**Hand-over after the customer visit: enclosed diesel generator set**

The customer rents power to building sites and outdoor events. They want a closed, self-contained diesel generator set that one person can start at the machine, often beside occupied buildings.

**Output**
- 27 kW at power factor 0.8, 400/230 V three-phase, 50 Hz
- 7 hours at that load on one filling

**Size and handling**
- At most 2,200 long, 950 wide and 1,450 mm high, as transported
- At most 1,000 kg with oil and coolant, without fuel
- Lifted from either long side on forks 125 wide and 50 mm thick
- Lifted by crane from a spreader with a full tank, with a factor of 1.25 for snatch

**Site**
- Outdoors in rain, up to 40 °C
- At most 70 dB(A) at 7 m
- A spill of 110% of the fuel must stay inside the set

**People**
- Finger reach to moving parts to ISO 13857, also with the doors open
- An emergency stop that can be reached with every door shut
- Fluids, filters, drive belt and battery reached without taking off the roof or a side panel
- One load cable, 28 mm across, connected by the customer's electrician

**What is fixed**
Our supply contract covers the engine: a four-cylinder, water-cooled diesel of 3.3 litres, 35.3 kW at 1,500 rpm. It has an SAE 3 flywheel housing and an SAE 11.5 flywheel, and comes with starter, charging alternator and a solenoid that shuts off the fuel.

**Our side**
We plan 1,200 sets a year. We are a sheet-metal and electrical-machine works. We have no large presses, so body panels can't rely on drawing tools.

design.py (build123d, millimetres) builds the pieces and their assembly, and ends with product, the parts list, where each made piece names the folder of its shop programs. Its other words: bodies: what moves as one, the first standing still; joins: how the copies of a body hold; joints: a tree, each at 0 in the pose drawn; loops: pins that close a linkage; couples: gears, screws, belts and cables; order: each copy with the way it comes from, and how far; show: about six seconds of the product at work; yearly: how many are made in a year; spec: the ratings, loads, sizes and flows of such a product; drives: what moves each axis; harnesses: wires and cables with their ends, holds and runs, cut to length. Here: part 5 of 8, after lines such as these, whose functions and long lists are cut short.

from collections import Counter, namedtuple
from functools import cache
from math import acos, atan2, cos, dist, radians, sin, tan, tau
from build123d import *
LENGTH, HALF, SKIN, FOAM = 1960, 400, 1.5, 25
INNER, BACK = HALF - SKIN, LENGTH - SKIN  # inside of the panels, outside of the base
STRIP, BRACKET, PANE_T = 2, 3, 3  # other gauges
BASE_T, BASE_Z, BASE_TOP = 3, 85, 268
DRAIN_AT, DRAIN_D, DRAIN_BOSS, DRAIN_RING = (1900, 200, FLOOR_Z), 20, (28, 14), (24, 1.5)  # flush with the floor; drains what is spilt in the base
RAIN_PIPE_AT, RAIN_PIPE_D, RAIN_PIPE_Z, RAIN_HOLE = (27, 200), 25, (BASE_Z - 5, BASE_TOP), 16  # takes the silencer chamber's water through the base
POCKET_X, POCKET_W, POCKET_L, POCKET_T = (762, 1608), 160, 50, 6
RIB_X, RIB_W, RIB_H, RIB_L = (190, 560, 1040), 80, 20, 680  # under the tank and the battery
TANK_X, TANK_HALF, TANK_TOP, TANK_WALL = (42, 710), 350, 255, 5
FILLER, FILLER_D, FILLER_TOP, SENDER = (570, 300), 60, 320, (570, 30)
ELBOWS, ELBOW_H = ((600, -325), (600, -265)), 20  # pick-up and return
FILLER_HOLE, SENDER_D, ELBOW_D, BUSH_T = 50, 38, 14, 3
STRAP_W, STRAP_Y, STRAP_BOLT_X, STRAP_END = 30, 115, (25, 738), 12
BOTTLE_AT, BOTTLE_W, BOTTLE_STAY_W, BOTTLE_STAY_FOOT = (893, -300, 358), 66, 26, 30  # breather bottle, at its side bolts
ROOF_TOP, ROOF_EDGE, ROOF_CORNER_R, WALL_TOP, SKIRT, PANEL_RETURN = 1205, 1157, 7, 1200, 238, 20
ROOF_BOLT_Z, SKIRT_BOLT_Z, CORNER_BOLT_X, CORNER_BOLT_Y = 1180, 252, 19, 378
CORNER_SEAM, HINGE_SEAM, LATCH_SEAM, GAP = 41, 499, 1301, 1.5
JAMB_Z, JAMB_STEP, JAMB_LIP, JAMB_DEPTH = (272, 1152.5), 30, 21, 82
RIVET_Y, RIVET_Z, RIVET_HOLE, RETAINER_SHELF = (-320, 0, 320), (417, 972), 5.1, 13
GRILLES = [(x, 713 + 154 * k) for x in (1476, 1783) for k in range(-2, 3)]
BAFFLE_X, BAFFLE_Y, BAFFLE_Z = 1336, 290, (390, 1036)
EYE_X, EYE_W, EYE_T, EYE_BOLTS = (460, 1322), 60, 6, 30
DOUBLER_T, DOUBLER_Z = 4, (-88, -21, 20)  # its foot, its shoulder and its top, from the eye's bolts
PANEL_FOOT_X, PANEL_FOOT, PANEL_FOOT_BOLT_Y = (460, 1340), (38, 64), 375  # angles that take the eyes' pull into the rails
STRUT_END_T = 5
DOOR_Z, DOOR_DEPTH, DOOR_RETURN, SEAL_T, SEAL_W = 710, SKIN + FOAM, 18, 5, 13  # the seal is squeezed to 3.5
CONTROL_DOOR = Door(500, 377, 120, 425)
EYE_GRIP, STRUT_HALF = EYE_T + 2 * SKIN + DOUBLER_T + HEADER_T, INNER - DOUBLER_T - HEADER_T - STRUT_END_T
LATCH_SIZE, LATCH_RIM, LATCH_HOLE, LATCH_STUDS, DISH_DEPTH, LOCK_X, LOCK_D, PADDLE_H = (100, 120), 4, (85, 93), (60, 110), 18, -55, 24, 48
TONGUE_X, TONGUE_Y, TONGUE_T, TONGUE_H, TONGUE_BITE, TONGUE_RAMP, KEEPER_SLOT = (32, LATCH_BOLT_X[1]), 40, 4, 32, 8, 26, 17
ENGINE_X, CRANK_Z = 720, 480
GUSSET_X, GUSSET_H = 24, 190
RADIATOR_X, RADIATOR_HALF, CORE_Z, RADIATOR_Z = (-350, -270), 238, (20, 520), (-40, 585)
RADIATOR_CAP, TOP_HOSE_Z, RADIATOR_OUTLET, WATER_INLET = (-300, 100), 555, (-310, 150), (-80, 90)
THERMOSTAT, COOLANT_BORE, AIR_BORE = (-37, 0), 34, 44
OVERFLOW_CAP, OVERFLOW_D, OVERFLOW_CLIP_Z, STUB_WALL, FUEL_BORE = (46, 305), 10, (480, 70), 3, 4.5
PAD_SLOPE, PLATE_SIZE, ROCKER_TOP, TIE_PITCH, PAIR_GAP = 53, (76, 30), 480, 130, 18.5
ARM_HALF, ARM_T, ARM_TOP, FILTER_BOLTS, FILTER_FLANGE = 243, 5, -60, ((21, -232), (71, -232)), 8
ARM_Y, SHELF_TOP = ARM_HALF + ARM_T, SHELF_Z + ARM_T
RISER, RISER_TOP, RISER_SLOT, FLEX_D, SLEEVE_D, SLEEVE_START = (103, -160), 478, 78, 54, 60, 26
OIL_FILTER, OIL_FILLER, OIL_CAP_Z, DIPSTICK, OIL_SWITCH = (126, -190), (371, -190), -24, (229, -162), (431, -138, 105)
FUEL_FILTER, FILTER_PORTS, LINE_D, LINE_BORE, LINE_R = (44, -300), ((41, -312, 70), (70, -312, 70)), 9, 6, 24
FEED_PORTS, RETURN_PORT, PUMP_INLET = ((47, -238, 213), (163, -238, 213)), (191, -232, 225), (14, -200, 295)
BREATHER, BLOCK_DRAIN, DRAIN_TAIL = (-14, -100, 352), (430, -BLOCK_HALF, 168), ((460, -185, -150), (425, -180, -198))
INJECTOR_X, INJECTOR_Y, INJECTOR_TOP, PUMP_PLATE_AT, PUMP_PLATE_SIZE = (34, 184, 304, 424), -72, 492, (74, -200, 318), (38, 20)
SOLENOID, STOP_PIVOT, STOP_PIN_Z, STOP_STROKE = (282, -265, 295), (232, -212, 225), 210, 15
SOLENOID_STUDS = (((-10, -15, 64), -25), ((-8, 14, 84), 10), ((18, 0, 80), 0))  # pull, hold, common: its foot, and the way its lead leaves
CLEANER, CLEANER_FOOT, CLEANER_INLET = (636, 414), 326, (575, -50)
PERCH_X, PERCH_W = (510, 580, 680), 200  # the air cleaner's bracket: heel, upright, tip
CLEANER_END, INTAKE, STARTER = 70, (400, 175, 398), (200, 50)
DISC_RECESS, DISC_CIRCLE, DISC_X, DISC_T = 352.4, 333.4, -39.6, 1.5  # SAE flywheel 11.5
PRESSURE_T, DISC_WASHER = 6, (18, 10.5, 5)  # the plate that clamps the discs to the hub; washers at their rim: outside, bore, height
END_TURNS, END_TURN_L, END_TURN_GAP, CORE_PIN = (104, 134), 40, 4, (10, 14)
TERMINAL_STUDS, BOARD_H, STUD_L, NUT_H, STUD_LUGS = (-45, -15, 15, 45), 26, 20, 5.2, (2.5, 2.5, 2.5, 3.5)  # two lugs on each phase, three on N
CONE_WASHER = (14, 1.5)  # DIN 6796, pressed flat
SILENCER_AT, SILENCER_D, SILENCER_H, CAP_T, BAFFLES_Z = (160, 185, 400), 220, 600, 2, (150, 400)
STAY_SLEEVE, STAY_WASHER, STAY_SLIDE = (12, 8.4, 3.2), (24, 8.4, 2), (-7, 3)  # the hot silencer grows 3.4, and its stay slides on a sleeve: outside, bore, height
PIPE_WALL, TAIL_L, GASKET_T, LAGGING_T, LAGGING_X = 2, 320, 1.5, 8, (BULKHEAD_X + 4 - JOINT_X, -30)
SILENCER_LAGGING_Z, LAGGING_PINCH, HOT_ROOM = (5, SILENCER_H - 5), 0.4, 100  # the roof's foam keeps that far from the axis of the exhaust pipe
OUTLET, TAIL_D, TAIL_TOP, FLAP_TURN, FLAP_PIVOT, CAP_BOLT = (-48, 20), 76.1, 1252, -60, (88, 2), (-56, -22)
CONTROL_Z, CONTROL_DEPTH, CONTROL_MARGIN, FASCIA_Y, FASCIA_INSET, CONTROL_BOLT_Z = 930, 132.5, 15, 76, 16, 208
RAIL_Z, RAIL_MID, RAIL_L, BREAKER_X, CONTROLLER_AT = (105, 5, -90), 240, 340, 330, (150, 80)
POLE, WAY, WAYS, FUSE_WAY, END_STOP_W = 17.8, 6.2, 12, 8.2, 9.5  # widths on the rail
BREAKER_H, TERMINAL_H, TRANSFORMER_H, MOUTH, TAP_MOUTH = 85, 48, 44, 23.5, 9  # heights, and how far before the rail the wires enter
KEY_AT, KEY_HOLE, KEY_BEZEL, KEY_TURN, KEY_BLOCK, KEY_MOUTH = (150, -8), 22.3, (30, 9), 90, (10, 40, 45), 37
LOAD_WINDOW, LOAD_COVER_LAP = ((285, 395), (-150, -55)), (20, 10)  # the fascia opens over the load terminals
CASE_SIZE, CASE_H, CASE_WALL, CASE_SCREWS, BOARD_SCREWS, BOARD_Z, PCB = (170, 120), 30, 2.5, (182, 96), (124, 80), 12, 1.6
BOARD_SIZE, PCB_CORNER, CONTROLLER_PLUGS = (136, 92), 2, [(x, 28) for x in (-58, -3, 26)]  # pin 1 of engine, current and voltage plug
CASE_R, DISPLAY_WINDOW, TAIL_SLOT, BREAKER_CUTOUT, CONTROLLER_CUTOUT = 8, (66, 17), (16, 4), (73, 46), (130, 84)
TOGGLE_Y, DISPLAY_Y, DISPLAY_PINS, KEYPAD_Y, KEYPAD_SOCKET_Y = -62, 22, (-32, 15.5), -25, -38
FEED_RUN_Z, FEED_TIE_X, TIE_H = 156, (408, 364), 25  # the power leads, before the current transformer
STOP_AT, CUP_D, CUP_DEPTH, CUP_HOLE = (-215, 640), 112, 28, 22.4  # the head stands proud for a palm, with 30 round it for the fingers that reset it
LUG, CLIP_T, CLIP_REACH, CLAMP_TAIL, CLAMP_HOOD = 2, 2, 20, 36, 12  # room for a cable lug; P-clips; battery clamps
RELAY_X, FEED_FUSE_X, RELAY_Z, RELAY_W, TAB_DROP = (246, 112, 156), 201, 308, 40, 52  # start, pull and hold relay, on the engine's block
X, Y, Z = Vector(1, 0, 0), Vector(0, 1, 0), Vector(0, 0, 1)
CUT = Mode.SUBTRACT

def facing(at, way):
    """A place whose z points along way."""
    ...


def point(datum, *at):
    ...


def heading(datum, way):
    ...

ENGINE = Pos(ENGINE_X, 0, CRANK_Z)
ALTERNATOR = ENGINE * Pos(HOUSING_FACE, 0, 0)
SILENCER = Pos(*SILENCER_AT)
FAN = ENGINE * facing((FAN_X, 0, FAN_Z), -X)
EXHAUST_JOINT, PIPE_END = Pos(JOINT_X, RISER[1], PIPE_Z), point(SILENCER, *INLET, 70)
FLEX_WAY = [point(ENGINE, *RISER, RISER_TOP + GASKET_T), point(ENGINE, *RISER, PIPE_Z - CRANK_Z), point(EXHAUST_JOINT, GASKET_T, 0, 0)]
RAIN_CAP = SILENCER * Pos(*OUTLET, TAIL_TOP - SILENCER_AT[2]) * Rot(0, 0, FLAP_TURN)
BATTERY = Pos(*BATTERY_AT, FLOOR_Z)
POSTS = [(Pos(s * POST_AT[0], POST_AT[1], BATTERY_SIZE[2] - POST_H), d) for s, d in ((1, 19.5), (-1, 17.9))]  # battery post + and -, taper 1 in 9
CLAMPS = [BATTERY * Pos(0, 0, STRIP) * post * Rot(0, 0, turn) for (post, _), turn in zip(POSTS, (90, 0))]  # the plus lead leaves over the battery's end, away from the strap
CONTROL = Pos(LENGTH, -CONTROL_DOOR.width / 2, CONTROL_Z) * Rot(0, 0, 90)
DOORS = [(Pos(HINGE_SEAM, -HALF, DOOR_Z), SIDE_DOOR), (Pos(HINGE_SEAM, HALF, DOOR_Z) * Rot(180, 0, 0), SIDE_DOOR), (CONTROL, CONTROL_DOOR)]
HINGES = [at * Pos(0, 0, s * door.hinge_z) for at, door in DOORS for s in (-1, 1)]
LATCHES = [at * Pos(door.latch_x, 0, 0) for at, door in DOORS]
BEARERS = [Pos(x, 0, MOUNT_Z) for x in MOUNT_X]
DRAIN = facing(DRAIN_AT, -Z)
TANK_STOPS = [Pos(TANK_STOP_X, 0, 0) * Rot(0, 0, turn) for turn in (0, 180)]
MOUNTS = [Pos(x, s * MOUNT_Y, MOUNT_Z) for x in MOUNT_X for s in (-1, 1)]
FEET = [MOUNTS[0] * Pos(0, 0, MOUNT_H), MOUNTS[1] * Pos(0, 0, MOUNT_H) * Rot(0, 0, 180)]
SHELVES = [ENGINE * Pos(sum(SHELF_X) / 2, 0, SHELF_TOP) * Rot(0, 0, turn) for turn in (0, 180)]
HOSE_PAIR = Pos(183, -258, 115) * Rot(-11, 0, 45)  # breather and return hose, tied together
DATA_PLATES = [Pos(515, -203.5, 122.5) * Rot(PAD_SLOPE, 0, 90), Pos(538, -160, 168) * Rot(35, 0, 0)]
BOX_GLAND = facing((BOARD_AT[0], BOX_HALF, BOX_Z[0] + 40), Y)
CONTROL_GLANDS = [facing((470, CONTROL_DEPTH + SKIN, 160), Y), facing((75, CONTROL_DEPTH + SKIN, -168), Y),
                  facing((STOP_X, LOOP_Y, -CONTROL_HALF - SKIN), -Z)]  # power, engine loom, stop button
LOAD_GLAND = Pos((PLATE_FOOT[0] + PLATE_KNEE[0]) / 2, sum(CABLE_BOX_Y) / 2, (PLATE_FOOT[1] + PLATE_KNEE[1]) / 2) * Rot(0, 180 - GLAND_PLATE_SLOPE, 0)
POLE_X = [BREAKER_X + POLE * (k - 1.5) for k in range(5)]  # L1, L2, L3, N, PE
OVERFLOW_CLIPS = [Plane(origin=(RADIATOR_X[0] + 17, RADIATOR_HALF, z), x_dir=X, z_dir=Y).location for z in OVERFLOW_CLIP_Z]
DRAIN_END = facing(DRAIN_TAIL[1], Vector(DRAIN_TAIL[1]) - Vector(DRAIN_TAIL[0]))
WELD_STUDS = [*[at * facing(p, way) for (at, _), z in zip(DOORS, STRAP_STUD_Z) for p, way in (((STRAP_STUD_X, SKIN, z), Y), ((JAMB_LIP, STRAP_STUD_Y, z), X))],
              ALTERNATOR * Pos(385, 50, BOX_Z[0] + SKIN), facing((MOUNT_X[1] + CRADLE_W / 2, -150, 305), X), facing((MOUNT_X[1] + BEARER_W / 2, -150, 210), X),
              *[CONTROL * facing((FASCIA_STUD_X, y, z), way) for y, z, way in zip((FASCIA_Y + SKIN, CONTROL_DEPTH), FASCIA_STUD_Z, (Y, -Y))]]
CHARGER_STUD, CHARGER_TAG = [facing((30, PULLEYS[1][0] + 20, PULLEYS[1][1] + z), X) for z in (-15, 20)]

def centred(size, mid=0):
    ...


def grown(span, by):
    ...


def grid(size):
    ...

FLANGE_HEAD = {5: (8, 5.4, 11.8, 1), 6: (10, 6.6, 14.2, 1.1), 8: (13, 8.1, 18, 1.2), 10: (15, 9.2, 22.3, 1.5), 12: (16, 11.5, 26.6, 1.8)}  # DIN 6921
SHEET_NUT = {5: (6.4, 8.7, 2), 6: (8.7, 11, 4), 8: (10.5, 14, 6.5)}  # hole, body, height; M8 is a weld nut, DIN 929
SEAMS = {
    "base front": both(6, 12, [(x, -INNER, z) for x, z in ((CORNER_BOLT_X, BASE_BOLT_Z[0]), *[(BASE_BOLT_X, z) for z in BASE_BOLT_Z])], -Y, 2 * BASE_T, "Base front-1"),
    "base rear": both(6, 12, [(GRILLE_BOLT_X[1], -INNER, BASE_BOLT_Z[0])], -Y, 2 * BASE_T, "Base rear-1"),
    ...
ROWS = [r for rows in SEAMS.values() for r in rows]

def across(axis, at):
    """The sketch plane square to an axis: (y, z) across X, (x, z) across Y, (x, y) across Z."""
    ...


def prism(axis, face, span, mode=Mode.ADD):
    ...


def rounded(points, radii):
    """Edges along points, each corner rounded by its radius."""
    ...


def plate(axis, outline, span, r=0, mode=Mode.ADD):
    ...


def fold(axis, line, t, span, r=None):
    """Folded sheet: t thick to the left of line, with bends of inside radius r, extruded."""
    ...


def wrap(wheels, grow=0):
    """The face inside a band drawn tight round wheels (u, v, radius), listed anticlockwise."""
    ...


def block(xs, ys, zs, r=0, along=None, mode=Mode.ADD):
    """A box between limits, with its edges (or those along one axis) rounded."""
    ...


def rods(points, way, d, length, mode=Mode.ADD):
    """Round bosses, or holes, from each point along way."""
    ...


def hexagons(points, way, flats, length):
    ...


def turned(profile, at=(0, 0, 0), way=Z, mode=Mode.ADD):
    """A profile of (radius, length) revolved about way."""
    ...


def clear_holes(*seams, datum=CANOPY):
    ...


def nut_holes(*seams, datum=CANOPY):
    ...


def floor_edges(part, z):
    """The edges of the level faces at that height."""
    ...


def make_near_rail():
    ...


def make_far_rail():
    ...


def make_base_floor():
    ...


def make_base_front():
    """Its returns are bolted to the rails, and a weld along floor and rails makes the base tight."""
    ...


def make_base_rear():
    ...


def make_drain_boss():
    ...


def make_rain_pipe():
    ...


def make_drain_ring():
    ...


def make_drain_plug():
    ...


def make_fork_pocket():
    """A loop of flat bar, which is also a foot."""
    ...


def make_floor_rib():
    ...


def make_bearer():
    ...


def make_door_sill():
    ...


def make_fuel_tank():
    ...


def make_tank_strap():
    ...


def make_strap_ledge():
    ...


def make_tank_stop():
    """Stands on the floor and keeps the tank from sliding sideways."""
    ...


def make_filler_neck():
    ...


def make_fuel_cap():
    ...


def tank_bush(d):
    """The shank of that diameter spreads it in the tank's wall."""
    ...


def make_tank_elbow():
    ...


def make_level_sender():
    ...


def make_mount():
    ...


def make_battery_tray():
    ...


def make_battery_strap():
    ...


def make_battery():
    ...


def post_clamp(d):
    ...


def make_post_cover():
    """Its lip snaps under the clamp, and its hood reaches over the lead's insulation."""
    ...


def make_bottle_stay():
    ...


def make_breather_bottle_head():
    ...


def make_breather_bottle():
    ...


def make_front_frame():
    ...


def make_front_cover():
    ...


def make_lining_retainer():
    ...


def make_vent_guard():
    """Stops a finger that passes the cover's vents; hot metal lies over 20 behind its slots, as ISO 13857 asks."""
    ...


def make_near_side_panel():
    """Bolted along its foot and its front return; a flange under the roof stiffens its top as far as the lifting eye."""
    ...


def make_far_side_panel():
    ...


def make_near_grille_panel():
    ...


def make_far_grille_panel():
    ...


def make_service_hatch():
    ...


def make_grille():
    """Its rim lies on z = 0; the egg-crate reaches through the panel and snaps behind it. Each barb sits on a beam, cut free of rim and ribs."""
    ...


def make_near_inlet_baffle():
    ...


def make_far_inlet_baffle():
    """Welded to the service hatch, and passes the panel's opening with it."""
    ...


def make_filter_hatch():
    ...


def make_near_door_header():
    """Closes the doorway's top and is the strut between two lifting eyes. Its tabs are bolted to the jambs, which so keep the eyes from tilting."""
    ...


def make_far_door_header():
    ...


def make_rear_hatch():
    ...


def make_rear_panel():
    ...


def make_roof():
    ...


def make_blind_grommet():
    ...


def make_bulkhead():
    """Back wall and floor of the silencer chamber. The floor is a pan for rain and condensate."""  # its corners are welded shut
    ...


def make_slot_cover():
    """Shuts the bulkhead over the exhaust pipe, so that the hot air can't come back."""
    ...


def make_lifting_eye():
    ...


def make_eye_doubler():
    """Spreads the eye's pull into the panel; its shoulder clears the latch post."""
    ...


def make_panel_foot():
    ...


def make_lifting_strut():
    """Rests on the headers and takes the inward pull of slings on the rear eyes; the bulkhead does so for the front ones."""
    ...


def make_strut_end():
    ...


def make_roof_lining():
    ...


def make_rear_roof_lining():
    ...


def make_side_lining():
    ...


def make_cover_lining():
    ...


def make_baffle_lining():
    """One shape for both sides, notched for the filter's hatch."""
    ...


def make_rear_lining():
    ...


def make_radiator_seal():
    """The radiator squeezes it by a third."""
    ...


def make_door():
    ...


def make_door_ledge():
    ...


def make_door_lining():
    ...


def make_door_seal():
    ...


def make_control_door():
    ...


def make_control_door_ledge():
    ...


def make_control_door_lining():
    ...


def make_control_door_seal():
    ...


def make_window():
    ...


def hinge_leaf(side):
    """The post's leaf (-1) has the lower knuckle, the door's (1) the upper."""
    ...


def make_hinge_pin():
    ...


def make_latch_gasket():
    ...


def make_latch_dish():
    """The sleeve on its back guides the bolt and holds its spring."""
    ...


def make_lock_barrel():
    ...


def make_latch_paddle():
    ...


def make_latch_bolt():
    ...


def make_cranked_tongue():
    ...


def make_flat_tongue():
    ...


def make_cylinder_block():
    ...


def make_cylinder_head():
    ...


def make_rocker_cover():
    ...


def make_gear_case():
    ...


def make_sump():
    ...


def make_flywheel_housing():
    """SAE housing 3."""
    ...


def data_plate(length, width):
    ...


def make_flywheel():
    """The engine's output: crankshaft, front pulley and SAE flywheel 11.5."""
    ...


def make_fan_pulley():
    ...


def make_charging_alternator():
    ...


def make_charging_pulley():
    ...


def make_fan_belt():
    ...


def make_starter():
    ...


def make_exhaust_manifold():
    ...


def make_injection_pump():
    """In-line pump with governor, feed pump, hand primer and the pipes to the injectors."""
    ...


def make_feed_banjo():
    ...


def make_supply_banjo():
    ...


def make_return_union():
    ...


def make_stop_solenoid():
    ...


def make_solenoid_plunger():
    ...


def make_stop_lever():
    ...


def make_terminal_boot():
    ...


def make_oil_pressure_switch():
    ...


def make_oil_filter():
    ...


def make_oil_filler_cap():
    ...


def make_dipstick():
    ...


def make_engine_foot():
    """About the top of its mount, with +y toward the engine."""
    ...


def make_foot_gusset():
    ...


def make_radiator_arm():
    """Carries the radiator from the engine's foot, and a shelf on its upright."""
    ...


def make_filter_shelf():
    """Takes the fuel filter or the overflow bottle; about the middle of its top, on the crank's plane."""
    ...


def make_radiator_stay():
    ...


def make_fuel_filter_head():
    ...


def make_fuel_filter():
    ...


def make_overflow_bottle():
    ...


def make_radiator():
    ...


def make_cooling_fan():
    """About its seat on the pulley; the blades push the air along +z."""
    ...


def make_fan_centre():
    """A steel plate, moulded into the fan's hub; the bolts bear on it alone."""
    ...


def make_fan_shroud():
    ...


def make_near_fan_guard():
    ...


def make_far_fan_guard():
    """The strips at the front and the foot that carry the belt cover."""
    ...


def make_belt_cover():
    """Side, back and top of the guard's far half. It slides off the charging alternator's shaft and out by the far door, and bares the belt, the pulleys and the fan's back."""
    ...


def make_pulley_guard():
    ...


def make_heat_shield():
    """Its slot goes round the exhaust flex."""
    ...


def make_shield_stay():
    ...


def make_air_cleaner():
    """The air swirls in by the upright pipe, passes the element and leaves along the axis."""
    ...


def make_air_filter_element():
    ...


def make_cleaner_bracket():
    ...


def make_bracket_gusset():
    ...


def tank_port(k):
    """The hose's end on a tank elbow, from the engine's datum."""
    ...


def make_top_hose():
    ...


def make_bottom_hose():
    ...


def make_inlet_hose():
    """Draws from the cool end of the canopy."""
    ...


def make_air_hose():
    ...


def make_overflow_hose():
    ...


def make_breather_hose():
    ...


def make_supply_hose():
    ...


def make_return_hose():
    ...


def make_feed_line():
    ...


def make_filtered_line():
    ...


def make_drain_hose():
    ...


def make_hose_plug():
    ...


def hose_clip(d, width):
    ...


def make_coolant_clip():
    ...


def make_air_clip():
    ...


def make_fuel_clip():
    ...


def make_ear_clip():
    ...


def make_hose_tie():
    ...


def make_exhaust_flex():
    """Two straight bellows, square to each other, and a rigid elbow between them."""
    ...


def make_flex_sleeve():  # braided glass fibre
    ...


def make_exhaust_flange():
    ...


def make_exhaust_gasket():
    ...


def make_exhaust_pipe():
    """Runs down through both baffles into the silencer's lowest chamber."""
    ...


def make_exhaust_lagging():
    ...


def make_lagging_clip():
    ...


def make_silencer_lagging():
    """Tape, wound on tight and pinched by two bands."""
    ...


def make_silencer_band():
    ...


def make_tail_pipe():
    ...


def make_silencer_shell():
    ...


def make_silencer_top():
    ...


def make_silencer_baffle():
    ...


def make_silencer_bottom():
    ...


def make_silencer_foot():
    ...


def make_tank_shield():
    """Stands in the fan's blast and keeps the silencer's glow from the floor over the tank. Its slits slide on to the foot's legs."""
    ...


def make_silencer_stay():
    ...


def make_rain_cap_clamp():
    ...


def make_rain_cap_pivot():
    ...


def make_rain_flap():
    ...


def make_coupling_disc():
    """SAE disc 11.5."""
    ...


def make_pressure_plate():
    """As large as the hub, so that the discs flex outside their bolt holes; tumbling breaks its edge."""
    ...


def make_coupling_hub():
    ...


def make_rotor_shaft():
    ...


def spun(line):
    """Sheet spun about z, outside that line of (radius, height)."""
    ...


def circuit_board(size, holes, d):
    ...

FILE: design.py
def make_fascia():
    """Covers what is live; the latch's tongue enters its side."""
    near, far, top, rim, back = FASCIA_INSET, CONTROL_DOOR.width - FASCIA_INSET, CONTROL_DOOR.height / 2 - FASCIA_INSET, JAMB_STEP + 2, FASCIA_Y + SKIN
    with BuildPart() as fascia:
        fold(Z, [(far, rim), (far, back), (near, back), (near, rim)], SKIN, centred(2 * top - 8))
        fold(X, [(rim, -top), (back, -top), (back, top), (rim, top)], SKIN, (near + 4, far - 4))
        block((far - SKIN, far), (TONGUE_Y, TONGUE_Y + KEEPER_SLOT), centred(TONGUE_H + 8), 2, Axis.X, CUT)
        block(centred(BREAKER_CUTOUT[0], BREAKER_X), (FASCIA_Y, back), centred(BREAKER_CUTOUT[1], RAIL_Z[1]), mode=CUT)
        block(centred(CONTROLLER_CUTOUT[0], CONTROLLER_AT[0]), (FASCIA_Y, back), centred(CONTROLLER_CUTOUT[1], CONTROLLER_AT[1]), 5, Axis.Y, CUT)
        block(LOAD_WINDOW[0], (FASCIA_Y, back), LOAD_WINDOW[1], 5, Axis.Y, CUT)
        with BuildSketch(across(Y, back)):  # 22 mm hole, with its notch
            with Locations(KEY_AT):
                Circle(KEY_HOLE / 2)
                Rectangle(3.2, 13, align=(Align.CENTER, Align.MIN))
        extrude(amount=SKIN, mode=CUT)
        clear_holes("fascia", "controller", datum=CONTROL)
        nut_holes("load cover", datum=CONTROL)
    return fascia.part


def make_load_cover():
    xs, zs = map(grown, LOAD_WINDOW, LOAD_COVER_LAP)
    with BuildPart() as cover:
        block(xs, (FASCIA_Y - SKIN, FASCIA_Y), zs, 5, Axis.Y)
        clear_holes("load cover", datum=CONTROL)
    return cover.part


def make_key_switch_head():
    """22 mm device."""
    with BuildPart() as head:
        rods([(0, 0, 0)], Z, *KEY_BEZEL)
        chamfer(head.edges().group_by(Axis.Z)[-1], 1.5)
        rods([(0, 0, 0)], -Z, 22, 16)
        turned([(10.5, -12), (11, -12), (11, -13.5), (10.5, -13.5)], mode=CUT)  # the contact block snaps into this groove
        block(centred(3), (10, 12.7), (-1.2, 0))  # sits in the hole's notch
        rods([(0, 0, 2)], Z, 19.1, KEY_BEZEL[1], CUT)
    return head.part


def make_key_switch_nut():
    with BuildPart() as nut:
        with BuildSketch(across(Z, -SKIN)):
            Circle(14.3)
            Circle(11, mode=CUT)
            with PolarLocations(14.6, 12):
                Circle(1.2, mode=CUT)
        extrude(amount=-5)
    return nut.part


def make_key_switch_lock():
    """With its key, which stands to the left when it is off."""
    with BuildPart() as lock:
        rods([(0, 0, 2.1)], Z, 19, KEY_BEZEL[1] - 0.6)
        with BuildSketch(Plane.YZ.rotated((0, 0, KEY_TURN / 2))):
            with Locations((0, 17)):
                Rectangle(8, 14)
            with Locations((0, 32)):
                RectangleRounded(24, 20, 7)
        extrude(amount=1, both=True)
    return lock.part


def make_key_switch_contacts():
    wide, high, deep = KEY_BLOCK
    with BuildPart() as contacts:
        block(centred(30), centred(34), (-20, -12))
        turned([(0, -12), (10.5, -12), (10.5, -13.5), (11, -13.5), (11, -16), (0, -16)], mode=CUT)
        block(centred(wide), centred(high), (-deep, -20))
        for s in (-1, 1):
            block(centred(5), centred(16, s * high / 2), centred(5, -KEY_MOUTH), mode=CUT)
    return contacts.part


def make_fascia_spacer():
    length = CONTROL_DEPTH - FASCIA_Y - SKIN
    with BuildPart() as spacer:
        hexagons([(0, 0, 0)], Z, 10, length)
        rods([(0, 0, 0), (0, 0, length - 12)], Z, 5, 12, CUT)
    return spacer.part


def make_din_rail():
    """DIN rail 35 x 7.5, its lips' face on y = 0."""
    half = [(0, 17.5), (1, 17.5), (1, 13.5), (7.5, 13.5)]
    with BuildPart() as rail:
        plate(X, half + [(y, -z) for y, z in half[::-1]], centred(RAIL_L))
        block(centred(RAIL_L), (0, 6.5), centred(25), mode=CUT)
        rods([(s * (RAIL_L / 2 - 10), 0, 0) for s in (-1, 1)], Y, 5.3, 8, CUT)
    return rail.part


def din_case(width, height, depth, poles=0):
    """A case on a DIN foot, standing toward -y, with a mouth above and below for each pole."""
    block(centred(width), (-depth, 5), centred(height))
    block(centred(width), (0, 5), centred(32), mode=CUT)
    block(centred(width), (0, 1.2), centred(35.2), mode=CUT)
    for k in range(poles):
        mouth = 0.6 * width / poles
        for s in (-1, 1):
            block(centred(mouth, width * ((k + 0.5) / poles - 0.5)), centred(mouth, -MOUTH), centred(20, s * height / 2), mode=CUT)


def make_breaker():
    with BuildPart() as case:
        din_case(4 * POLE, BREAKER_H, 44, 4)
        block(centred(4 * POLE), (-68, -44), centred(45))
        block(centred(64.2), (-68, -56), centred(22), mode=CUT)
        rods([(x - BREAKER_X, -TAP_MOUTH, BREAKER_H / 2) for x in POLE_X[:4]], -Z, 5, 10, CUT)  # second terminals on the line side
    return case.part


def make_breaker_toggle():
    """About its pivot; down is off."""
    with BuildPart() as toggle:
        prism(X, wrap([(0, 0, 5.9), (-16 * cos(radians(30)), -16 * sin(radians(30)), 2.5)]), centred(64))
    return toggle.part


def make_current_transformer():
    with BuildPart() as case:
        din_case(3 * POLE, TRANSFORMER_H, 44)
        rods([(k * POLE, -MOUTH, -TRANSFORMER_H / 2) for k in (-1, 0, 1)], Z, 10, TRANSFORMER_H, CUT)
        rods([((k - 1.5) * WAY, -6, TRANSFORMER_H / 2) for k in range(4)], -Z, 4, 10, CUT)  # the secondaries and their star point
    return case.part


def make_sensing_fuses():
    with BuildPart() as case:
        din_case(4 * FUSE_WAY, TERMINAL_H, 44, 4)
    return case.part


def make_load_terminal():
    with BuildPart() as case:
        din_case(POLE, TERMINAL_H, 45, 1)
    return case.part


def make_control_terminal():
    with BuildPart() as case:
        din_case(WAY, TERMINAL_H, 42, 1)
    return case.part


def make_end_stop():
    with BuildPart() as stop:
        din_case(END_STOP_W, 44, 12)
        rods([(0, 0, 0)], -Y, 4, 12, CUT)
    return stop.part


def make_end_stop_screw():
    """Its tip bears on the rail's floor."""
    with BuildPart() as screw:
        turned([(0, -16), (1.5, -16), (2, -15.5), (2, 0), (0, 0)])
        with BuildSketch():
            RegularPolygon(1, 6, major_radius=False)
        extrude(amount=-2.5, mode=CUT)
    return screw.part


def make_tie_mount():
    with BuildPart() as mount:
        block(centred(19), centred(19), (0, 1.5), 2, Axis.Z)
        block(centred(9), centred(6), (1.5, TIE_H))
        block(centred(4), centred(6), (TIE_H - 4, TIE_H - 2), mode=CUT)
    return mount.part


def make_controller_case():
    inside, cored = CASE_H - CASE_WALL, CASE_H - 0.7 * CASE_WALL
    with BuildPart() as case:
        with BuildSketch():
            RectangleRounded(*CASE_SIZE, CASE_R)
        extrude(amount=CASE_H, taper=1.5)
        fillet(case.edges().group_by(Axis.Z)[-1], 1.5 * CASE_WALL)
        with BuildSketch():
            RectangleRounded(CASE_SIZE[0] - 2 * CASE_WALL, CASE_SIZE[1] - 2 * CASE_WALL, CASE_R - CASE_WALL)
        extrude(amount=inside, taper=1.5, mode=CUT)
        for p in grid(BOARD_SCREWS):  # bosses, cored into the wall
            turned([(0, BOARD_Z), (3.5, BOARD_Z), (3.7, inside), (0, inside)], (*p, 0))
            turned([(0, BOARD_Z), (1.4, BOARD_Z), (1.25, cored), (0, cored)], (*p, 0), mode=CUT)
        for z, r in ((inside, CASE_WALL / 2), (cored, 1)):
            fillet(floor_edges(case, z), r)
        for x, y in grid(CASE_SCREWS):  # ears
            with BuildSketch():
                with Locations((x * (1 - 9 / CASE_SCREWS[0]), y)):
                    Rectangle(5, CASE_WALL)
            extrude(amount=9, taper=1.5)
            fillet(case.edges(Select.NEW).filter_by_position(Axis.Z, 1, 10), 0.7)
            turned([(1.4, 0), (3.75, 0), (3.5, 10), (1.3, 10)], (x, y, 0))
            fillet(case.edges(Select.NEW).filter_by_position(Axis.Z, 1, 9.5), 0.7)
        with BuildSketch(across(Z, CASE_H)):
            with Locations((0, DISPLAY_Y)):
                RectangleRounded(*DISPLAY_WINDOW, 1)
            with Locations((0, KEYPAD_Y)):
                RectangleRounded(*TAIL_SLOT, 1)  # for the keypad's tail
        extrude(amount=-CASE_WALL, taper=3, mode=CUT)
    return case.part


def make_controller_board():
    return circuit_board(BOARD_SIZE, BOARD_SCREWS, 4)


def make_display():
    with BuildPart() as display:
        block(centred(71), centred(25), (-7, 0))
        block(centred(80), centred(36), (-7 - PCB, -7))
        block(grown((DISPLAY_PINS[0], DISPLAY_PINS[0] + 15 * 2.54), 1.27), centred(2.54, DISPLAY_PINS[1]), (BOARD_Z + CASE_WALL - CASE_H, -7))  # pin strip
    return display.part


def make_keypad():
    with BuildPart() as keypad:
        block(centred(130), centred(36), (0, 1), 4, Axis.Z)
        rods([(30 * k - 45, 0, 1) for k in range(4)], Z, 16, 0.8)
    return keypad.part


def cup_line():
    """The cup's inside, from its hole to its rim."""
    r, rim = CUP_D / 2, CUP_DEPTH - SKIN
    return Wire(rounded([(CUP_HOLE / 2, 0, 0), (r - 6, 0, 0), (r - 6, 0, rim), (r + 12, 0, rim)], [5, 5]))


def make_button_cup():
    """Guards the emergency stop's collar in the rear panel; 22 mm hole."""
    return spun(cup_line())


def make_stop_button_body():
    """22 mm device."""
    with BuildPart() as body:
        turned([(0, -13), (11, -13), (11, 0), (14.75, 0), (14.75, 11), (9.1, 11), (9.1, 5), (0, 5)])
    return body.part


def make_stop_button_head():
    with BuildPart() as head:
        turned([(0, 10), (9, 10), (9, 20), (20, 20), (20, 39), (0, 39)])
        fillet(head.edges().sort_by(Axis.Z)[-1], 9)
    return head.part


def make_stop_button_contacts():
    with BuildPart() as contacts:
        rods([(0, 0, -SKIN)], -Z, 29, 18)
        block(centred(20), centred(38), (-47, -19))
        rods([(0, 0, -SKIN)], -Z, 22, 13, CUT)
    return contacts.part


GLAND = {16: (19, 22, 8, 5.5, 22, 5), 25: (30, 30, 10, 17, 32, 6), 40: (53, 46, 15, 32, 50, 9.5)}  # flats, height, thread, bore, nut's flats and height


def gland(d):
    flats, height, thread, bore, _, _ = GLAND[d]
    with BuildPart() as body:
        turned([(0, -thread), (d / 2, -thread), (d / 2, 0), (flats / 2 - 2, 0), (flats / 2 - 2, height - 6), (bore / 2 + 2, height), (0, height)])
        hexagons([(0, 0, 0), (0, 0, 0.45 * height)], Z, flats, height / 4)
        rods([(0, 0, -thread)], Z, bore, height + thread, CUT)
    return body.part


def gland_nut(d):
    with BuildPart() as nut:
        hexagons([(0, 0, -SKIN)], -Z, *GLAND[d][4:])
        rods([(0, 0, 0)], -Z, d, 20, CUT)
    return nut.part


def make_gland_plug():
    """Shuts the load cable's gland until the set is installed."""
    r = GLAND[40][3] / 2
    with BuildPart() as stopper:
        turned([(0, -22), (r - 2, -22), (r, -18), (r, 0), (r + 2, 0), (r + 2, 3), (0, 3)])
    return stopper.part


# ---------------------------------------------------------------- fasteners
def flange_head(d, height):
    flats, _, flange, edge = FLANGE_HEAD[d]
    hexagons([(0, 0, 0)], Z, flats, height)
    turned([(0, 0), (flange / 2, 0), (flange / 2, edge), (0.59 * flats, 1.6 * edge), (0, 1.6 * edge)])


def flange_bolt(d, length):
    with BuildPart() as bolt:
        flange_head(d, FLANGE_HEAD[d][1])
        rods([(0, 0, 0)], -Z, d, length)
    return bolt.part


def flange_nut(d):
    with BuildPart() as nut:
        flange_head(d, d)
        rods([(0, 0, 0)], Z, d, d, CUT)
    return nut.part


def make_base_nut():
    """The lugs are squeezed against it, so that the board's plastic bears none of the contact force."""
    with BuildPart() as nut:
        hexagons([(0, 0, 0)], Z, 10, NUT_H)
        rods([(0, 0, 0)], Z, 6, NUT_H, CUT)
    return nut.part


def make_terminal_nut():
    plain = make_base_nut()
    with BuildPart() as nut:
        rods([(0, 0, 0)], Z, *CONE_WASHER)
        rods([(0, 0, 0)], Z, 6.4, CONE_WASHER[1], CUT)
        add(Pos(0, 0, CONE_WASHER[1]) * plain)
    return nut.part


def round_screw(d, length, head, height, socket=0):
    """A pan head with a cross recess, or a button head with a hexagon socket."""
    with BuildPart() as screw:
        turned([(0, -length), (d / 2, -length), (d / 2, 0), (head / 2, 0), (head / 2, 0.3 * height), (0.42 * head, 0.7 * height), (0.27 * head, height), (0, height)])
        with BuildSketch(across(Z, height)):
            if socket:
                RegularPolygon(socket / 2, 6, major_radius=False)
            else:
                Rectangle(head / 2, d / 5)
                Rectangle(d / 5, head / 2)
        extrude(amount=-0.6 * height, mode=CUT)
    return screw.part


def cap_screw(d, length, head, socket):
    with BuildPart() as screw:
        turned([(0, -length), (d / 2, -length), (d / 2, 0), (head / 2, 0), (head / 2, d - 1), (head / 2 - 1, d), (0, d)])
        with BuildSketch(across(Z, d)):
            RegularPolygon(socket / 2, 6, major_radius=False)
        extrude(amount=-0.55 * d, mode=CUT)
    return screw.part


def make_earth_stud():
    with BuildPart() as stud:
        turned([(0, 0), (6, 0), (6, 1), (3, 1), (3, 12), (0, 12)])
    return stud.part


def p_clip(d):
    axis = (CLIP_REACH, -7.5, CLIP_T + d / 2)
    with BuildPart() as clip:
        block((-8, CLIP_REACH), centred(15), (0, CLIP_T))
        rods([axis], Y, d + 2 * CLIP_T, 15)
        rods([axis], Y, d, 15, CUT)
        rods([(0, 0, 0)], Z, 6.4, CLIP_T, CUT)
    return clip.part


def bolt_on_case(width, fused):
    """A sealed relay or fuse holder, which hangs from its bolt with its tabs downward."""
    with BuildPart() as case:
        block((-10, 20), centred(20), (0, BRACKET), 5, Axis.Z)
        block((14, TAB_DROP), centred(width), (0, 24), 4, Axis.Z)
        if fused:
            block((18, TAB_DROP - 4), centred(26), (24, 34), 3, Axis.Z)  # the fuse's cap
        rods([(0, 0, 0)], Z, 6.4, BRACKET, CUT)
    return case.part


def clinch_nut(d):
    hole, body, height = SHEET_NUT[d]
    with BuildPart() as nut:
        turned([(d / 2, -0.9), (hole / 2, -0.9), (hole / 2, 0), (body / 2, 0), (body / 2, height), (d / 2, height)])
    return nut.part


def weld_nut(d):
    hole, flats, height = SHEET_NUT[d]
    with BuildPart() as nut:
        hexagons([(0, 0, 0)], Z, flats, height)
        rods([(0, 0, 0)], -Z, hole - 0.1, 0.9)  # its pilot, d11
        rods([(0, 0, height)], -Z, d, 2 * height, CUT)
    return nut.part


def make_core_pin():
    with BuildPart() as pin:
        rods([(0, 0, 0)], Z, *CORE_PIN)
        chamfer(pin.edges().filter_by(GeomType.CIRCLE), 1)
    return pin.part


def make_standoff():
    with BuildPart() as standoff:
        turned([(1.5, 0), (2.1, 0), (2.1, 10), (1.5, 10)])
    return standoff.part


def plain_washer(outside, bore, height):
    with BuildPart() as washer:
        with BuildSketch():
            Circle(outside / 2)
            Circle(bore / 2, mode=CUT)
        extrude(amount=height)
    return washer.part


def make_blind_rivet():
    grip = 2 * SKIN
    with BuildPart() as rivet:
        turned([(1.4, 2), (3.2, 1.6), (5, 0.7), (5, 0), (2.4, 0), (2.4, -grip), (3.5, -grip), (3.5, -grip - 2), (2.6, -grip - 4.8), (1.4, -grip - 4.8)])
    return rivet.part


# ---------------------------------------------------------------- places of repeated pieces
def at(places, piece):
    return [place * piece for place in places]


def bolts(name, piece):
    return [seat * piece for r in ROWS if r.bolt == name for seat in r.seats]


def nuts(name, piece):
    return [seat * Pos(0, 0, -r.grip) * Rot(180, 0, 0) * piece for r in ROWS if r.nut == name for seat in r.seats]


def under_heads(seam, depth):
    return [seat * Pos(0, 0, -depth) for r in SEAMS[seam] for seat in r.seats]


GRILLE_PLACES = [Pos(x, s * y, z) * Rot(-90 * s, 0, 0) for s, y in ((-1, HALF), (1, HALF + SKIN)) for x, z in GRILLES]
EYES, DOUBLERS = [[Pos(x, s * y, ROOF_BOLT_Z) for s in (-1, 1) for x in EYE_X] for y in (HALF + SKIN + EYE_T / 2, INNER - DOUBLER_T / 2)]
LEDGES = [place * Pos(0, 0, s * (door.height - DOOR_RETURN - SKIN) / 2) for place, door in DOORS for s in (-1, 1)]
POWER_GLANDS = [ALTERNATOR * BOX_GLAND, CONTROL * CONTROL_GLANDS[0], LOAD_GLAND]
LOOM_GLAND, STOP_GLAND = CONTROL * CONTROL_GLANDS[1], CONTROL * CONTROL_GLANDS[2]
EARTH_STUDS = [stud * Pos(0, 0, 1) for stud in WELD_STUDS]
LUG_NUTS = [stud * Pos(0, 0, LUG) for stud in (*EARTH_STUDS, ENGINE * CHARGER_STUD)]
BOOTS = [ENGINE * Pos(*OIL_SWITCH) * Pos(0, -22, 0) * Rot(90, 0, -90), *[ENGINE * Pos(*SOLENOID) * Pos(*foot) * Rot(0, 0, turn) for foot, turn in SOLENOID_STUDS]]
OIL_CLIPS = [ENGINE * Pos(*BREATHER) * Rot(90, 0, 0) * Pos(0, 0, 17), Pos(*BOTTLE_AT) * Pos(0, 0, 27), ENGINE * Pos(*BLOCK_DRAIN) * Rot(90, 0, 0) * Pos(0, 0, 20),
             ENGINE * Plane(origin=point(DRAIN_END, 0, 0, -8), x_dir=Y.cross(heading(DRAIN_END, Z)), z_dir=heading(DRAIN_END, Z)).location]
SLEEVE_CLIPS = [place * Pos(0, 0, SLEEVE_START + 6) for place in (Pos(FLEX_WAY[0]) * Rot(0, 0, 200), facing(FLEX_WAY[2], X))]
COOLANT_CLIPS = [ENGINE * facing(p, way) for p, way in (((*THERMOSTAT, 496), Z), ((RADIATOR_X[1] + 16, 0, TOP_HOSE_Z), X),
                                                      ((*RADIATOR_OUTLET, RADIATOR_Z[0] - 16), Z), ((*WATER_INLET, 56), Z))]
AIR_CLIPS = [ENGINE * place for place in (facing((CLEANER[0], CLEANER_END + 20, CLEANER[1]), Y), facing(Vector(INTAKE) + Y * 20, Y), Pos(*CLEANER_INLET, 522))]
FUEL_CLIPS = [ENGINE * place for place in (Pos(*FEED_PORTS[1]) * Pos(0, 0, -28), Pos(*tank_port(0)) * Pos(10, 0, 0) * Rot(90, 90, 0),
                                           Pos(*RETURN_PORT) * Pos(0, 0, -44) * Rot(0, 0, -90), Pos(*tank_port(1)) * Pos(10, 0, 0) * Rot(90, 90, 0))]
EAR_CLIPS = [ENGINE * facing(port, way) * Pos(0, 0, out) for port, way, out in ((FEED_PORTS[0], -Z, 24), (FILTER_PORTS[1], X, 22), (FILTER_PORTS[0], -X, 22), (PUMP_INLET, -Y, 9))]

if __name__ == "__main__":
    assembly = Compound(children=[
        make_base_floor(),  # Base floor-1
        make_near_rail(),  # Near rail-1
        make_far_rail(),  # Far rail-1
        make_base_front(),  # Base front-1
        make_base_rear(),  # Base rear-1
        DRAIN * make_drain_boss(),  # Drain boss-1
        DRAIN * Pos(0, 0, DRAIN_BOSS[1]) * make_drain_ring(),  # Drain ring-1
        DRAIN * Pos(0, 0, DRAIN_BOSS[1] + DRAIN_RING[1]) * make_drain_plug(),  # Drain plug-1
        Pos(*RAIN_PIPE_AT) * make_rain_pipe(),  # Rain pipe-1
        *at([Pos(x, s * (INNER - POCKET_L / 2), 0) for s in (-1, 1) for x in POCKET_X], make_fork_pocket()),  # Fork pocket
        *at([Pos(x, 0, BASE_Z) for x in RIB_X], make_floor_rib()),  # Floor rib
        *at(BEARERS, make_bearer()),  # Bearer
        *at([Pos((HINGE_SEAM + LATCH_SEAM) / 2, 0, BASE_TOP) * Rot(0, 0, turn) * Pos(0, JAMB_STEP - HALF, 0) for turn in (0, 180)], make_door_sill()),  # Door sill
        make_fuel_tank(),  # Fuel tank-1
        Pos(*FILLER, TANK_TOP) * make_filler_neck(),  # Filler neck-1
        *at([Pos(0, s * STRAP_Y, 0) for s in (-1, 1)], make_tank_strap()),  # Tank strap
        make_strap_ledge(),  # Strap ledge-1
        *at(TANK_STOPS, make_tank_stop()),  # Tank stop
        Pos(*FILLER, FILLER_TOP) * make_fuel_cap(),  # Fuel cap-1
        *at([Pos(*p, TANK_TOP) for p in ELBOWS], make_tank_elbow()),  # Tank elbow
        Pos(*SENDER, TANK_TOP) * make_level_sender(),  # Level sender-1
        *at([Pos(*p, TANK_TOP) for p in ELBOWS], tank_bush(ELBOW_D)),  # Elbow bush
        Pos(*SENDER, TANK_TOP) * tank_bush(SENDER_D),  # Sender bush-1
        *at(MOUNTS, make_mount()),  # Mount
        BATTERY * make_battery_tray(),  # Battery tray-1
        BATTERY * make_battery_strap(),  # Battery strap-1
        BATTERY * Pos(0, 0, STRIP) * make_battery(),  # Battery-1
        CLAMPS[0] * post_clamp(POSTS[0][1]),  # Plus clamp-1
        CLAMPS[1] * post_clamp(POSTS[1][1]),  # Minus clamp-1
        CLAMPS[0] * make_post_cover(),  # Post cover-1
        *at([Pos(*BOTTLE_AT) * Rot(0, 0, turn) for turn in (0, 180)], make_bottle_stay()),  # Bottle stay
        Pos(*BOTTLE_AT) * make_breather_bottle_head(),  # Breather bottle head-1
        Pos(*BOTTLE_AT) * make_breather_bottle(),  # Breather bottle-1

        make_front_frame(),  # Front frame-1
        make_front_cover(),  # Front cover-1
        make_vent_guard(),  # Vent guard-1
        *at([Pos(0, 0, RIVET_Z[0]), Pos(0, 0, RIVET_Z[1]) * Rot(180, 0, 0)], make_lining_retainer()),  # Lining retainer
        *at([facing((-SKIN, y, z), -X) for z in RIVET_Z for y in RIVET_Y], make_blind_rivet()),  # Blind rivet
        make_near_side_panel(),  # Near side panel-1
        make_far_side_panel(),  # Far side panel-1
        make_near_grille_panel(),  # Near grille panel-1
        make_far_grille_panel(),  # Far grille panel-1
        make_service_hatch(),  # Service hatch-1
        *at(GRILLE_PLACES, make_grille()),  # Grille
        make_near_inlet_baffle(),  # Near inlet baffle-1
        make_far_inlet_baffle(),  # Far inlet baffle-1
        make_filter_hatch(),  # Filter hatch-1

        make_near_door_header(),  # Near door header-1
        make_far_door_header(),  # Far door header-1
        make_rear_panel(),  # Rear panel-1
        make_rear_hatch(),  # Rear hatch-1
        make_roof(),  # Roof-1
        Pos(ENGINE_X + RADIATOR_CAP[0], RADIATOR_CAP[1], ROOF_TOP) * make_blind_grommet(),  # Blind grommet-1
        make_bulkhead(),  # Bulkhead-1
        make_slot_cover(),  # Slot cover-1
        *at(EYES, make_lifting_eye()),  # Lifting eye
        *at(DOUBLERS, make_eye_doubler()),  # Eye doubler
        *at([Pos(x, 0, 0) * Rot(0, 0, turn) for turn in (0, 180) for x in PANEL_FOOT_X], make_panel_foot()),  # Panel foot
        make_lifting_strut(),  # Lifting strut-1
        *at([Pos(EYE_X[1], s * (STRUT_HALF + STRUT_END_T / 2), ROOF_BOLT_Z) for s in (-1, 1)], make_strut_end()),  # Strut end
        make_roof_lining(),  # Roof lining-1
        make_rear_roof_lining(),  # Rear roof lining-1
        *at([Pos(0, s * (INNER - FOAM / 2), 0) for s in (-1, 1)], make_side_lining()),  # Side lining
        make_cover_lining(),  # Cover lining-1
        *at([Pos(0, s * (BAFFLE_Y + FOAM / 2), 0) for s in (-1, 1)], make_baffle_lining()),  # Baffle lining
        make_rear_lining(),  # Rear lining-1
        ENGINE * make_radiator_seal(),  # Radiator seal-1

        *at([place for place, _ in DOORS[:2]], make_door()),  # Door
        *at(LEDGES[:4], make_door_ledge()),  # Door ledge
        *at([place for place, _ in DOORS[:2]], make_door_lining()),  # Door lining
        *at([place for place, _ in DOORS[:2]], make_door_seal()),  # Door seal
        CONTROL * make_control_door(),  # Control door-1
        *at(LEDGES[4:], make_control_door_ledge()),  # Control door ledge
        CONTROL * make_control_door_lining(),  # Control door lining-1
        CONTROL * make_control_door_seal(),  # Control door seal-1
        CONTROL * make_window(),  # Window-1
        *at(HINGES, hinge_leaf(-1)),  # Hinge post leaf
        *at(HINGES, hinge_leaf(1)),  # Hinge door leaf
        *at(HINGES, make_hinge_pin()),  # Hinge pin
        *at(LATCHES, make_latch_dish()),  # Latch dish
        *at(LATCHES, make_latch_gasket()),  # Latch gasket
        *at(LATCHES, make_lock_barrel()),  # Lock barrel
        *at(LATCHES, make_latch_paddle()),  # Latch paddle
        *at(LATCHES, make_latch_bolt()),  # Latch bolt
        *at(LATCHES[:2], make_cranked_tongue()),  # Cranked tongue
        LATCHES[2] * make_flat_tongue(),  # Flat tongue-1
        *at([latch * facing((x, SKIN, z), Y) for latch in LATCHES for x, z in grid(LATCH_STUDS)], flange_nut(5)),  # Nut M5

        ENGINE * make_cylinder_block(),  # Cylinder block-1
        ENGINE * make_cylinder_head(),  # Cylinder head-1
        ENGINE * make_rocker_cover(),  # Rocker cover-1
        ENGINE * make_gear_case(),  # Gear case-1
        ENGINE * make_sump(),  # Sump-1
        ENGINE * make_flywheel_housing(),  # Flywheel housing-1
        ENGINE * make_flywheel(),  # Flywheel-1
        ENGINE * make_fan_pulley(),  # Fan pulley-1
        ENGINE * make_charging_alternator(),  # Charging alternator-1
        ENGINE * make_charging_pulley(),  # Charging pulley-1
        ENGINE * make_fan_belt(),  # Fan belt-1
        ENGINE * make_starter(),  # Starter-1
        ENGINE * make_exhaust_manifold(),  # Exhaust manifold-1
        ENGINE * make_injection_pump(),  # Injection pump-1
        ENGINE * Pos(*FEED_PORTS[0]) * Rot(0, 0, 180) * make_feed_banjo(),  # Feed banjo-1
        ENGINE * Pos(*FEED_PORTS[1]) * make_supply_banjo(),  # Supply banjo-1
        ENGINE * Pos(*RETURN_PORT) * make_return_union(),  # Return union-1
        ENGINE * Pos(*SOLENOID) * make_stop_solenoid(),  # Stop solenoid-1
        ENGINE * Pos(*SOLENOID) * make_solenoid_plunger(),  # Solenoid plunger-1
        ENGINE * make_stop_lever(),  # Stop lever-1
        *at(BOOTS[:3], make_terminal_boot()),  # Terminal boot
        BOOTS[3] * make_terminal_boot(),  # Earth boot-1
        *at([ENGINE * seat for seat in DATA_PLATES], data_plate(*PLATE_SIZE)),  # Data plate
        ENGINE * Pos(*PUMP_PLATE_AT) * Rot(90, 0, 0) * data_plate(*PUMP_PLATE_SIZE),  # Pump plate-1
        ENGINE * Pos(*OIL_SWITCH) * make_oil_pressure_switch(),  # Oil pressure switch-1
        ENGINE * Pos(*OIL_FILTER, 15) * make_oil_filter(),  # Oil filter-1
        ENGINE * Pos(*OIL_FILLER, OIL_CAP_Z) * make_oil_filler_cap(),  # Oil filler cap-1
        ENGINE * Pos(*DIPSTICK, 0) * make_dipstick(),  # Dipstick-1

        *at(FEET, make_engine_foot()),  # Engine foot
        *at([FEET[0] * Pos(-GUSSET_X, 0, 0), FEET[1] * Pos(GUSSET_X, 0, 0)], make_foot_gusset()),  # Foot gusset
        *at([ENGINE * Pos(0, y, 0) for y in (-ARM_Y, ARM_HALF)], make_radiator_arm()),  # Radiator arm
        *at(SHELVES, make_filter_shelf()),  # Filter shelf
        ENGINE * make_radiator_stay(),  # Radiator stay-1
        ENGINE * make_fuel_filter_head(),  # Fuel filter head-1
        ENGINE * Pos(*FUEL_FILTER, 15) * make_fuel_filter(),  # Fuel filter-1
        ENGINE * make_overflow_bottle(),  # Overflow bottle-1
        ENGINE * make_radiator(),  # Radiator-1
        FAN * make_cooling_fan(),  # Cooling fan-1
        FAN * make_fan_centre(),  # Fan centre-1
        ENGINE * make_fan_shroud(),  # Fan shroud-1
        ENGINE * make_near_fan_guard(),  # Near fan guard-1
        ENGINE * make_far_fan_guard(),  # Far fan guard-1
        ENGINE * make_belt_cover(),  # Belt cover-1
        ENGINE * make_pulley_guard(),  # Pulley guard-1
        ENGINE * make_heat_shield(),  # Heat shield-1
        ENGINE * make_shield_stay(),  # Shield stay-1
        ENGINE * make_air_cleaner(),  # Air cleaner-1
        ENGINE * make_air_filter_element(),  # Air filter element-1
        ENGINE * make_cleaner_bracket(),  # Cleaner bracket-1
        *at([ENGINE * Pos(0, y, 0) for y in centred(PERCH_W - 4 * BRACKET)], make_bracket_gusset()),  # Bracket gusset
        ENGINE * make_top_hose(),  # Top hose-1
        ENGINE * make_bottom_hose(),  # Bottom hose-1
        ENGINE * make_inlet_hose(),  # Inlet hose-1
        ENGINE * make_air_hose(),  # Air hose-1
        ENGINE * make_overflow_hose(),  # Overflow hose-1
        ENGINE * make_breather_hose(),  # Breather hose-1
        ENGINE * make_supply_hose(),  # Supply hose-1
        ENGINE * make_return_hose(),  # Return hose-1
        ENGINE * make_feed_line(),  # Feed line-1
        ENGINE * make_filtered_line(),  # Filtered line-1
        ENGINE * make_drain_hose(),  # Drain hose-1
        ENGINE * DRAIN_END * make_hose_plug(),  # Hose plug-1
        *at([ENGINE * place for place in OVERFLOW_CLIPS], p_clip(OVERFLOW_D)),  # Overflow clip
        *at(COOLANT_CLIPS, make_coolant_clip()),  # Coolant clip
        *at(AIR_CLIPS, make_air_clip()),  # Air clip
        *at(OIL_CLIPS, hose_clip(22, 9)),  # Oil hose clip
        *at([ENGINE * HOSE_PAIR * Pos(0, 0, -z) for z in (0, TIE_PITCH)], make_hose_tie()),  # Hose tie
        *at(FUEL_CLIPS, make_fuel_clip()),  # Fuel clip
        *at(EAR_CLIPS, make_ear_clip()),  # Ear clip

        make_exhaust_flex(),  # Exhaust flex-1
        make_flex_sleeve(),  # Flex sleeve-1
        *at(SLEEVE_CLIPS, hose_clip(SLEEVE_D, 9)),  # Sleeve clip
        EXHAUST_JOINT * make_exhaust_flange(),  # Exhaust flange-1
        *at([ENGINE * Pos(*RISER, RISER_TOP) * Rot(0, 90, 0), EXHAUST_JOINT * Pos(GASKET_T, 0, 0)], make_exhaust_gasket()),  # Exhaust gasket
        EXHAUST_JOINT * make_exhaust_lagging(),  # Exhaust lagging-1
        *at([EXHAUST_JOINT * facing((x, 0, 0), X) for x in grown(LAGGING_X, -12)], make_lagging_clip()),  # Lagging clip
        make_exhaust_pipe(),  # Exhaust pipe-1
        SILENCER * make_silencer_shell(),  # Silencer shell-1
        SILENCER * Pos(0, 0, SILENCER_H - CAP_T) * make_silencer_top(),  # Silencer top-1
        *at([SILENCER * Pos(0, 0, z) for z in BAFFLES_Z], make_silencer_baffle()),  # Silencer baffle
        SILENCER * make_silencer_bottom(),  # Silencer bottom-1
        SILENCER * make_silencer_foot(),  # Silencer foot-1
        SILENCER * make_tank_shield(),  # Tank shield-1
        SILENCER * make_silencer_stay(),  # Silencer stay-1
        *at(under_heads("silencer stay", STAY_WASHER[2] + STAY_SLEEVE[2]), plain_washer(*STAY_SLEEVE)),  # Stay sleeve
        *at(under_heads("silencer stay", STAY_WASHER[2]), plain_washer(*STAY_WASHER)),  # Stay washer
        SILENCER * make_silencer_lagging(),  # Silencer lagging-1
        *at([SILENCER * Pos(0, 0, z) * Rot(0, 0, 180) for z in grown(SILENCER_LAGGING_Z, -20)], make_silencer_band()),  # Silencer band
        RAIN_CAP * make_tail_pipe(),  # Tail pipe-1
        RAIN_CAP * make_rain_cap_clamp(),  # Rain cap clamp-1
        RAIN_CAP * Pos(FLAP_PIVOT[0], 0, FLAP_PIVOT[1]) * make_rain_cap_pivot(),  # Rain cap pivot-1
        RAIN_CAP * make_rain_flap(),  # Rain flap-1

        *at([ALTERNATOR * Pos(DISC_X + k * DISC_T, 0, 0) for k in range(2)], make_coupling_disc()),  # Coupling disc
        ALTERNATOR * make_coupling_hub(),  # Coupling hub-1
        ALTERNATOR * make_pressure_plate(),  # Pressure plate-1
        *at(under_heads("discs", DISC_WASHER[2]), plain_washer(*DISC_WASHER)),  # Disc washer
        ALTERNATOR * make_rotor_shaft(),  # Rotor shaft-1
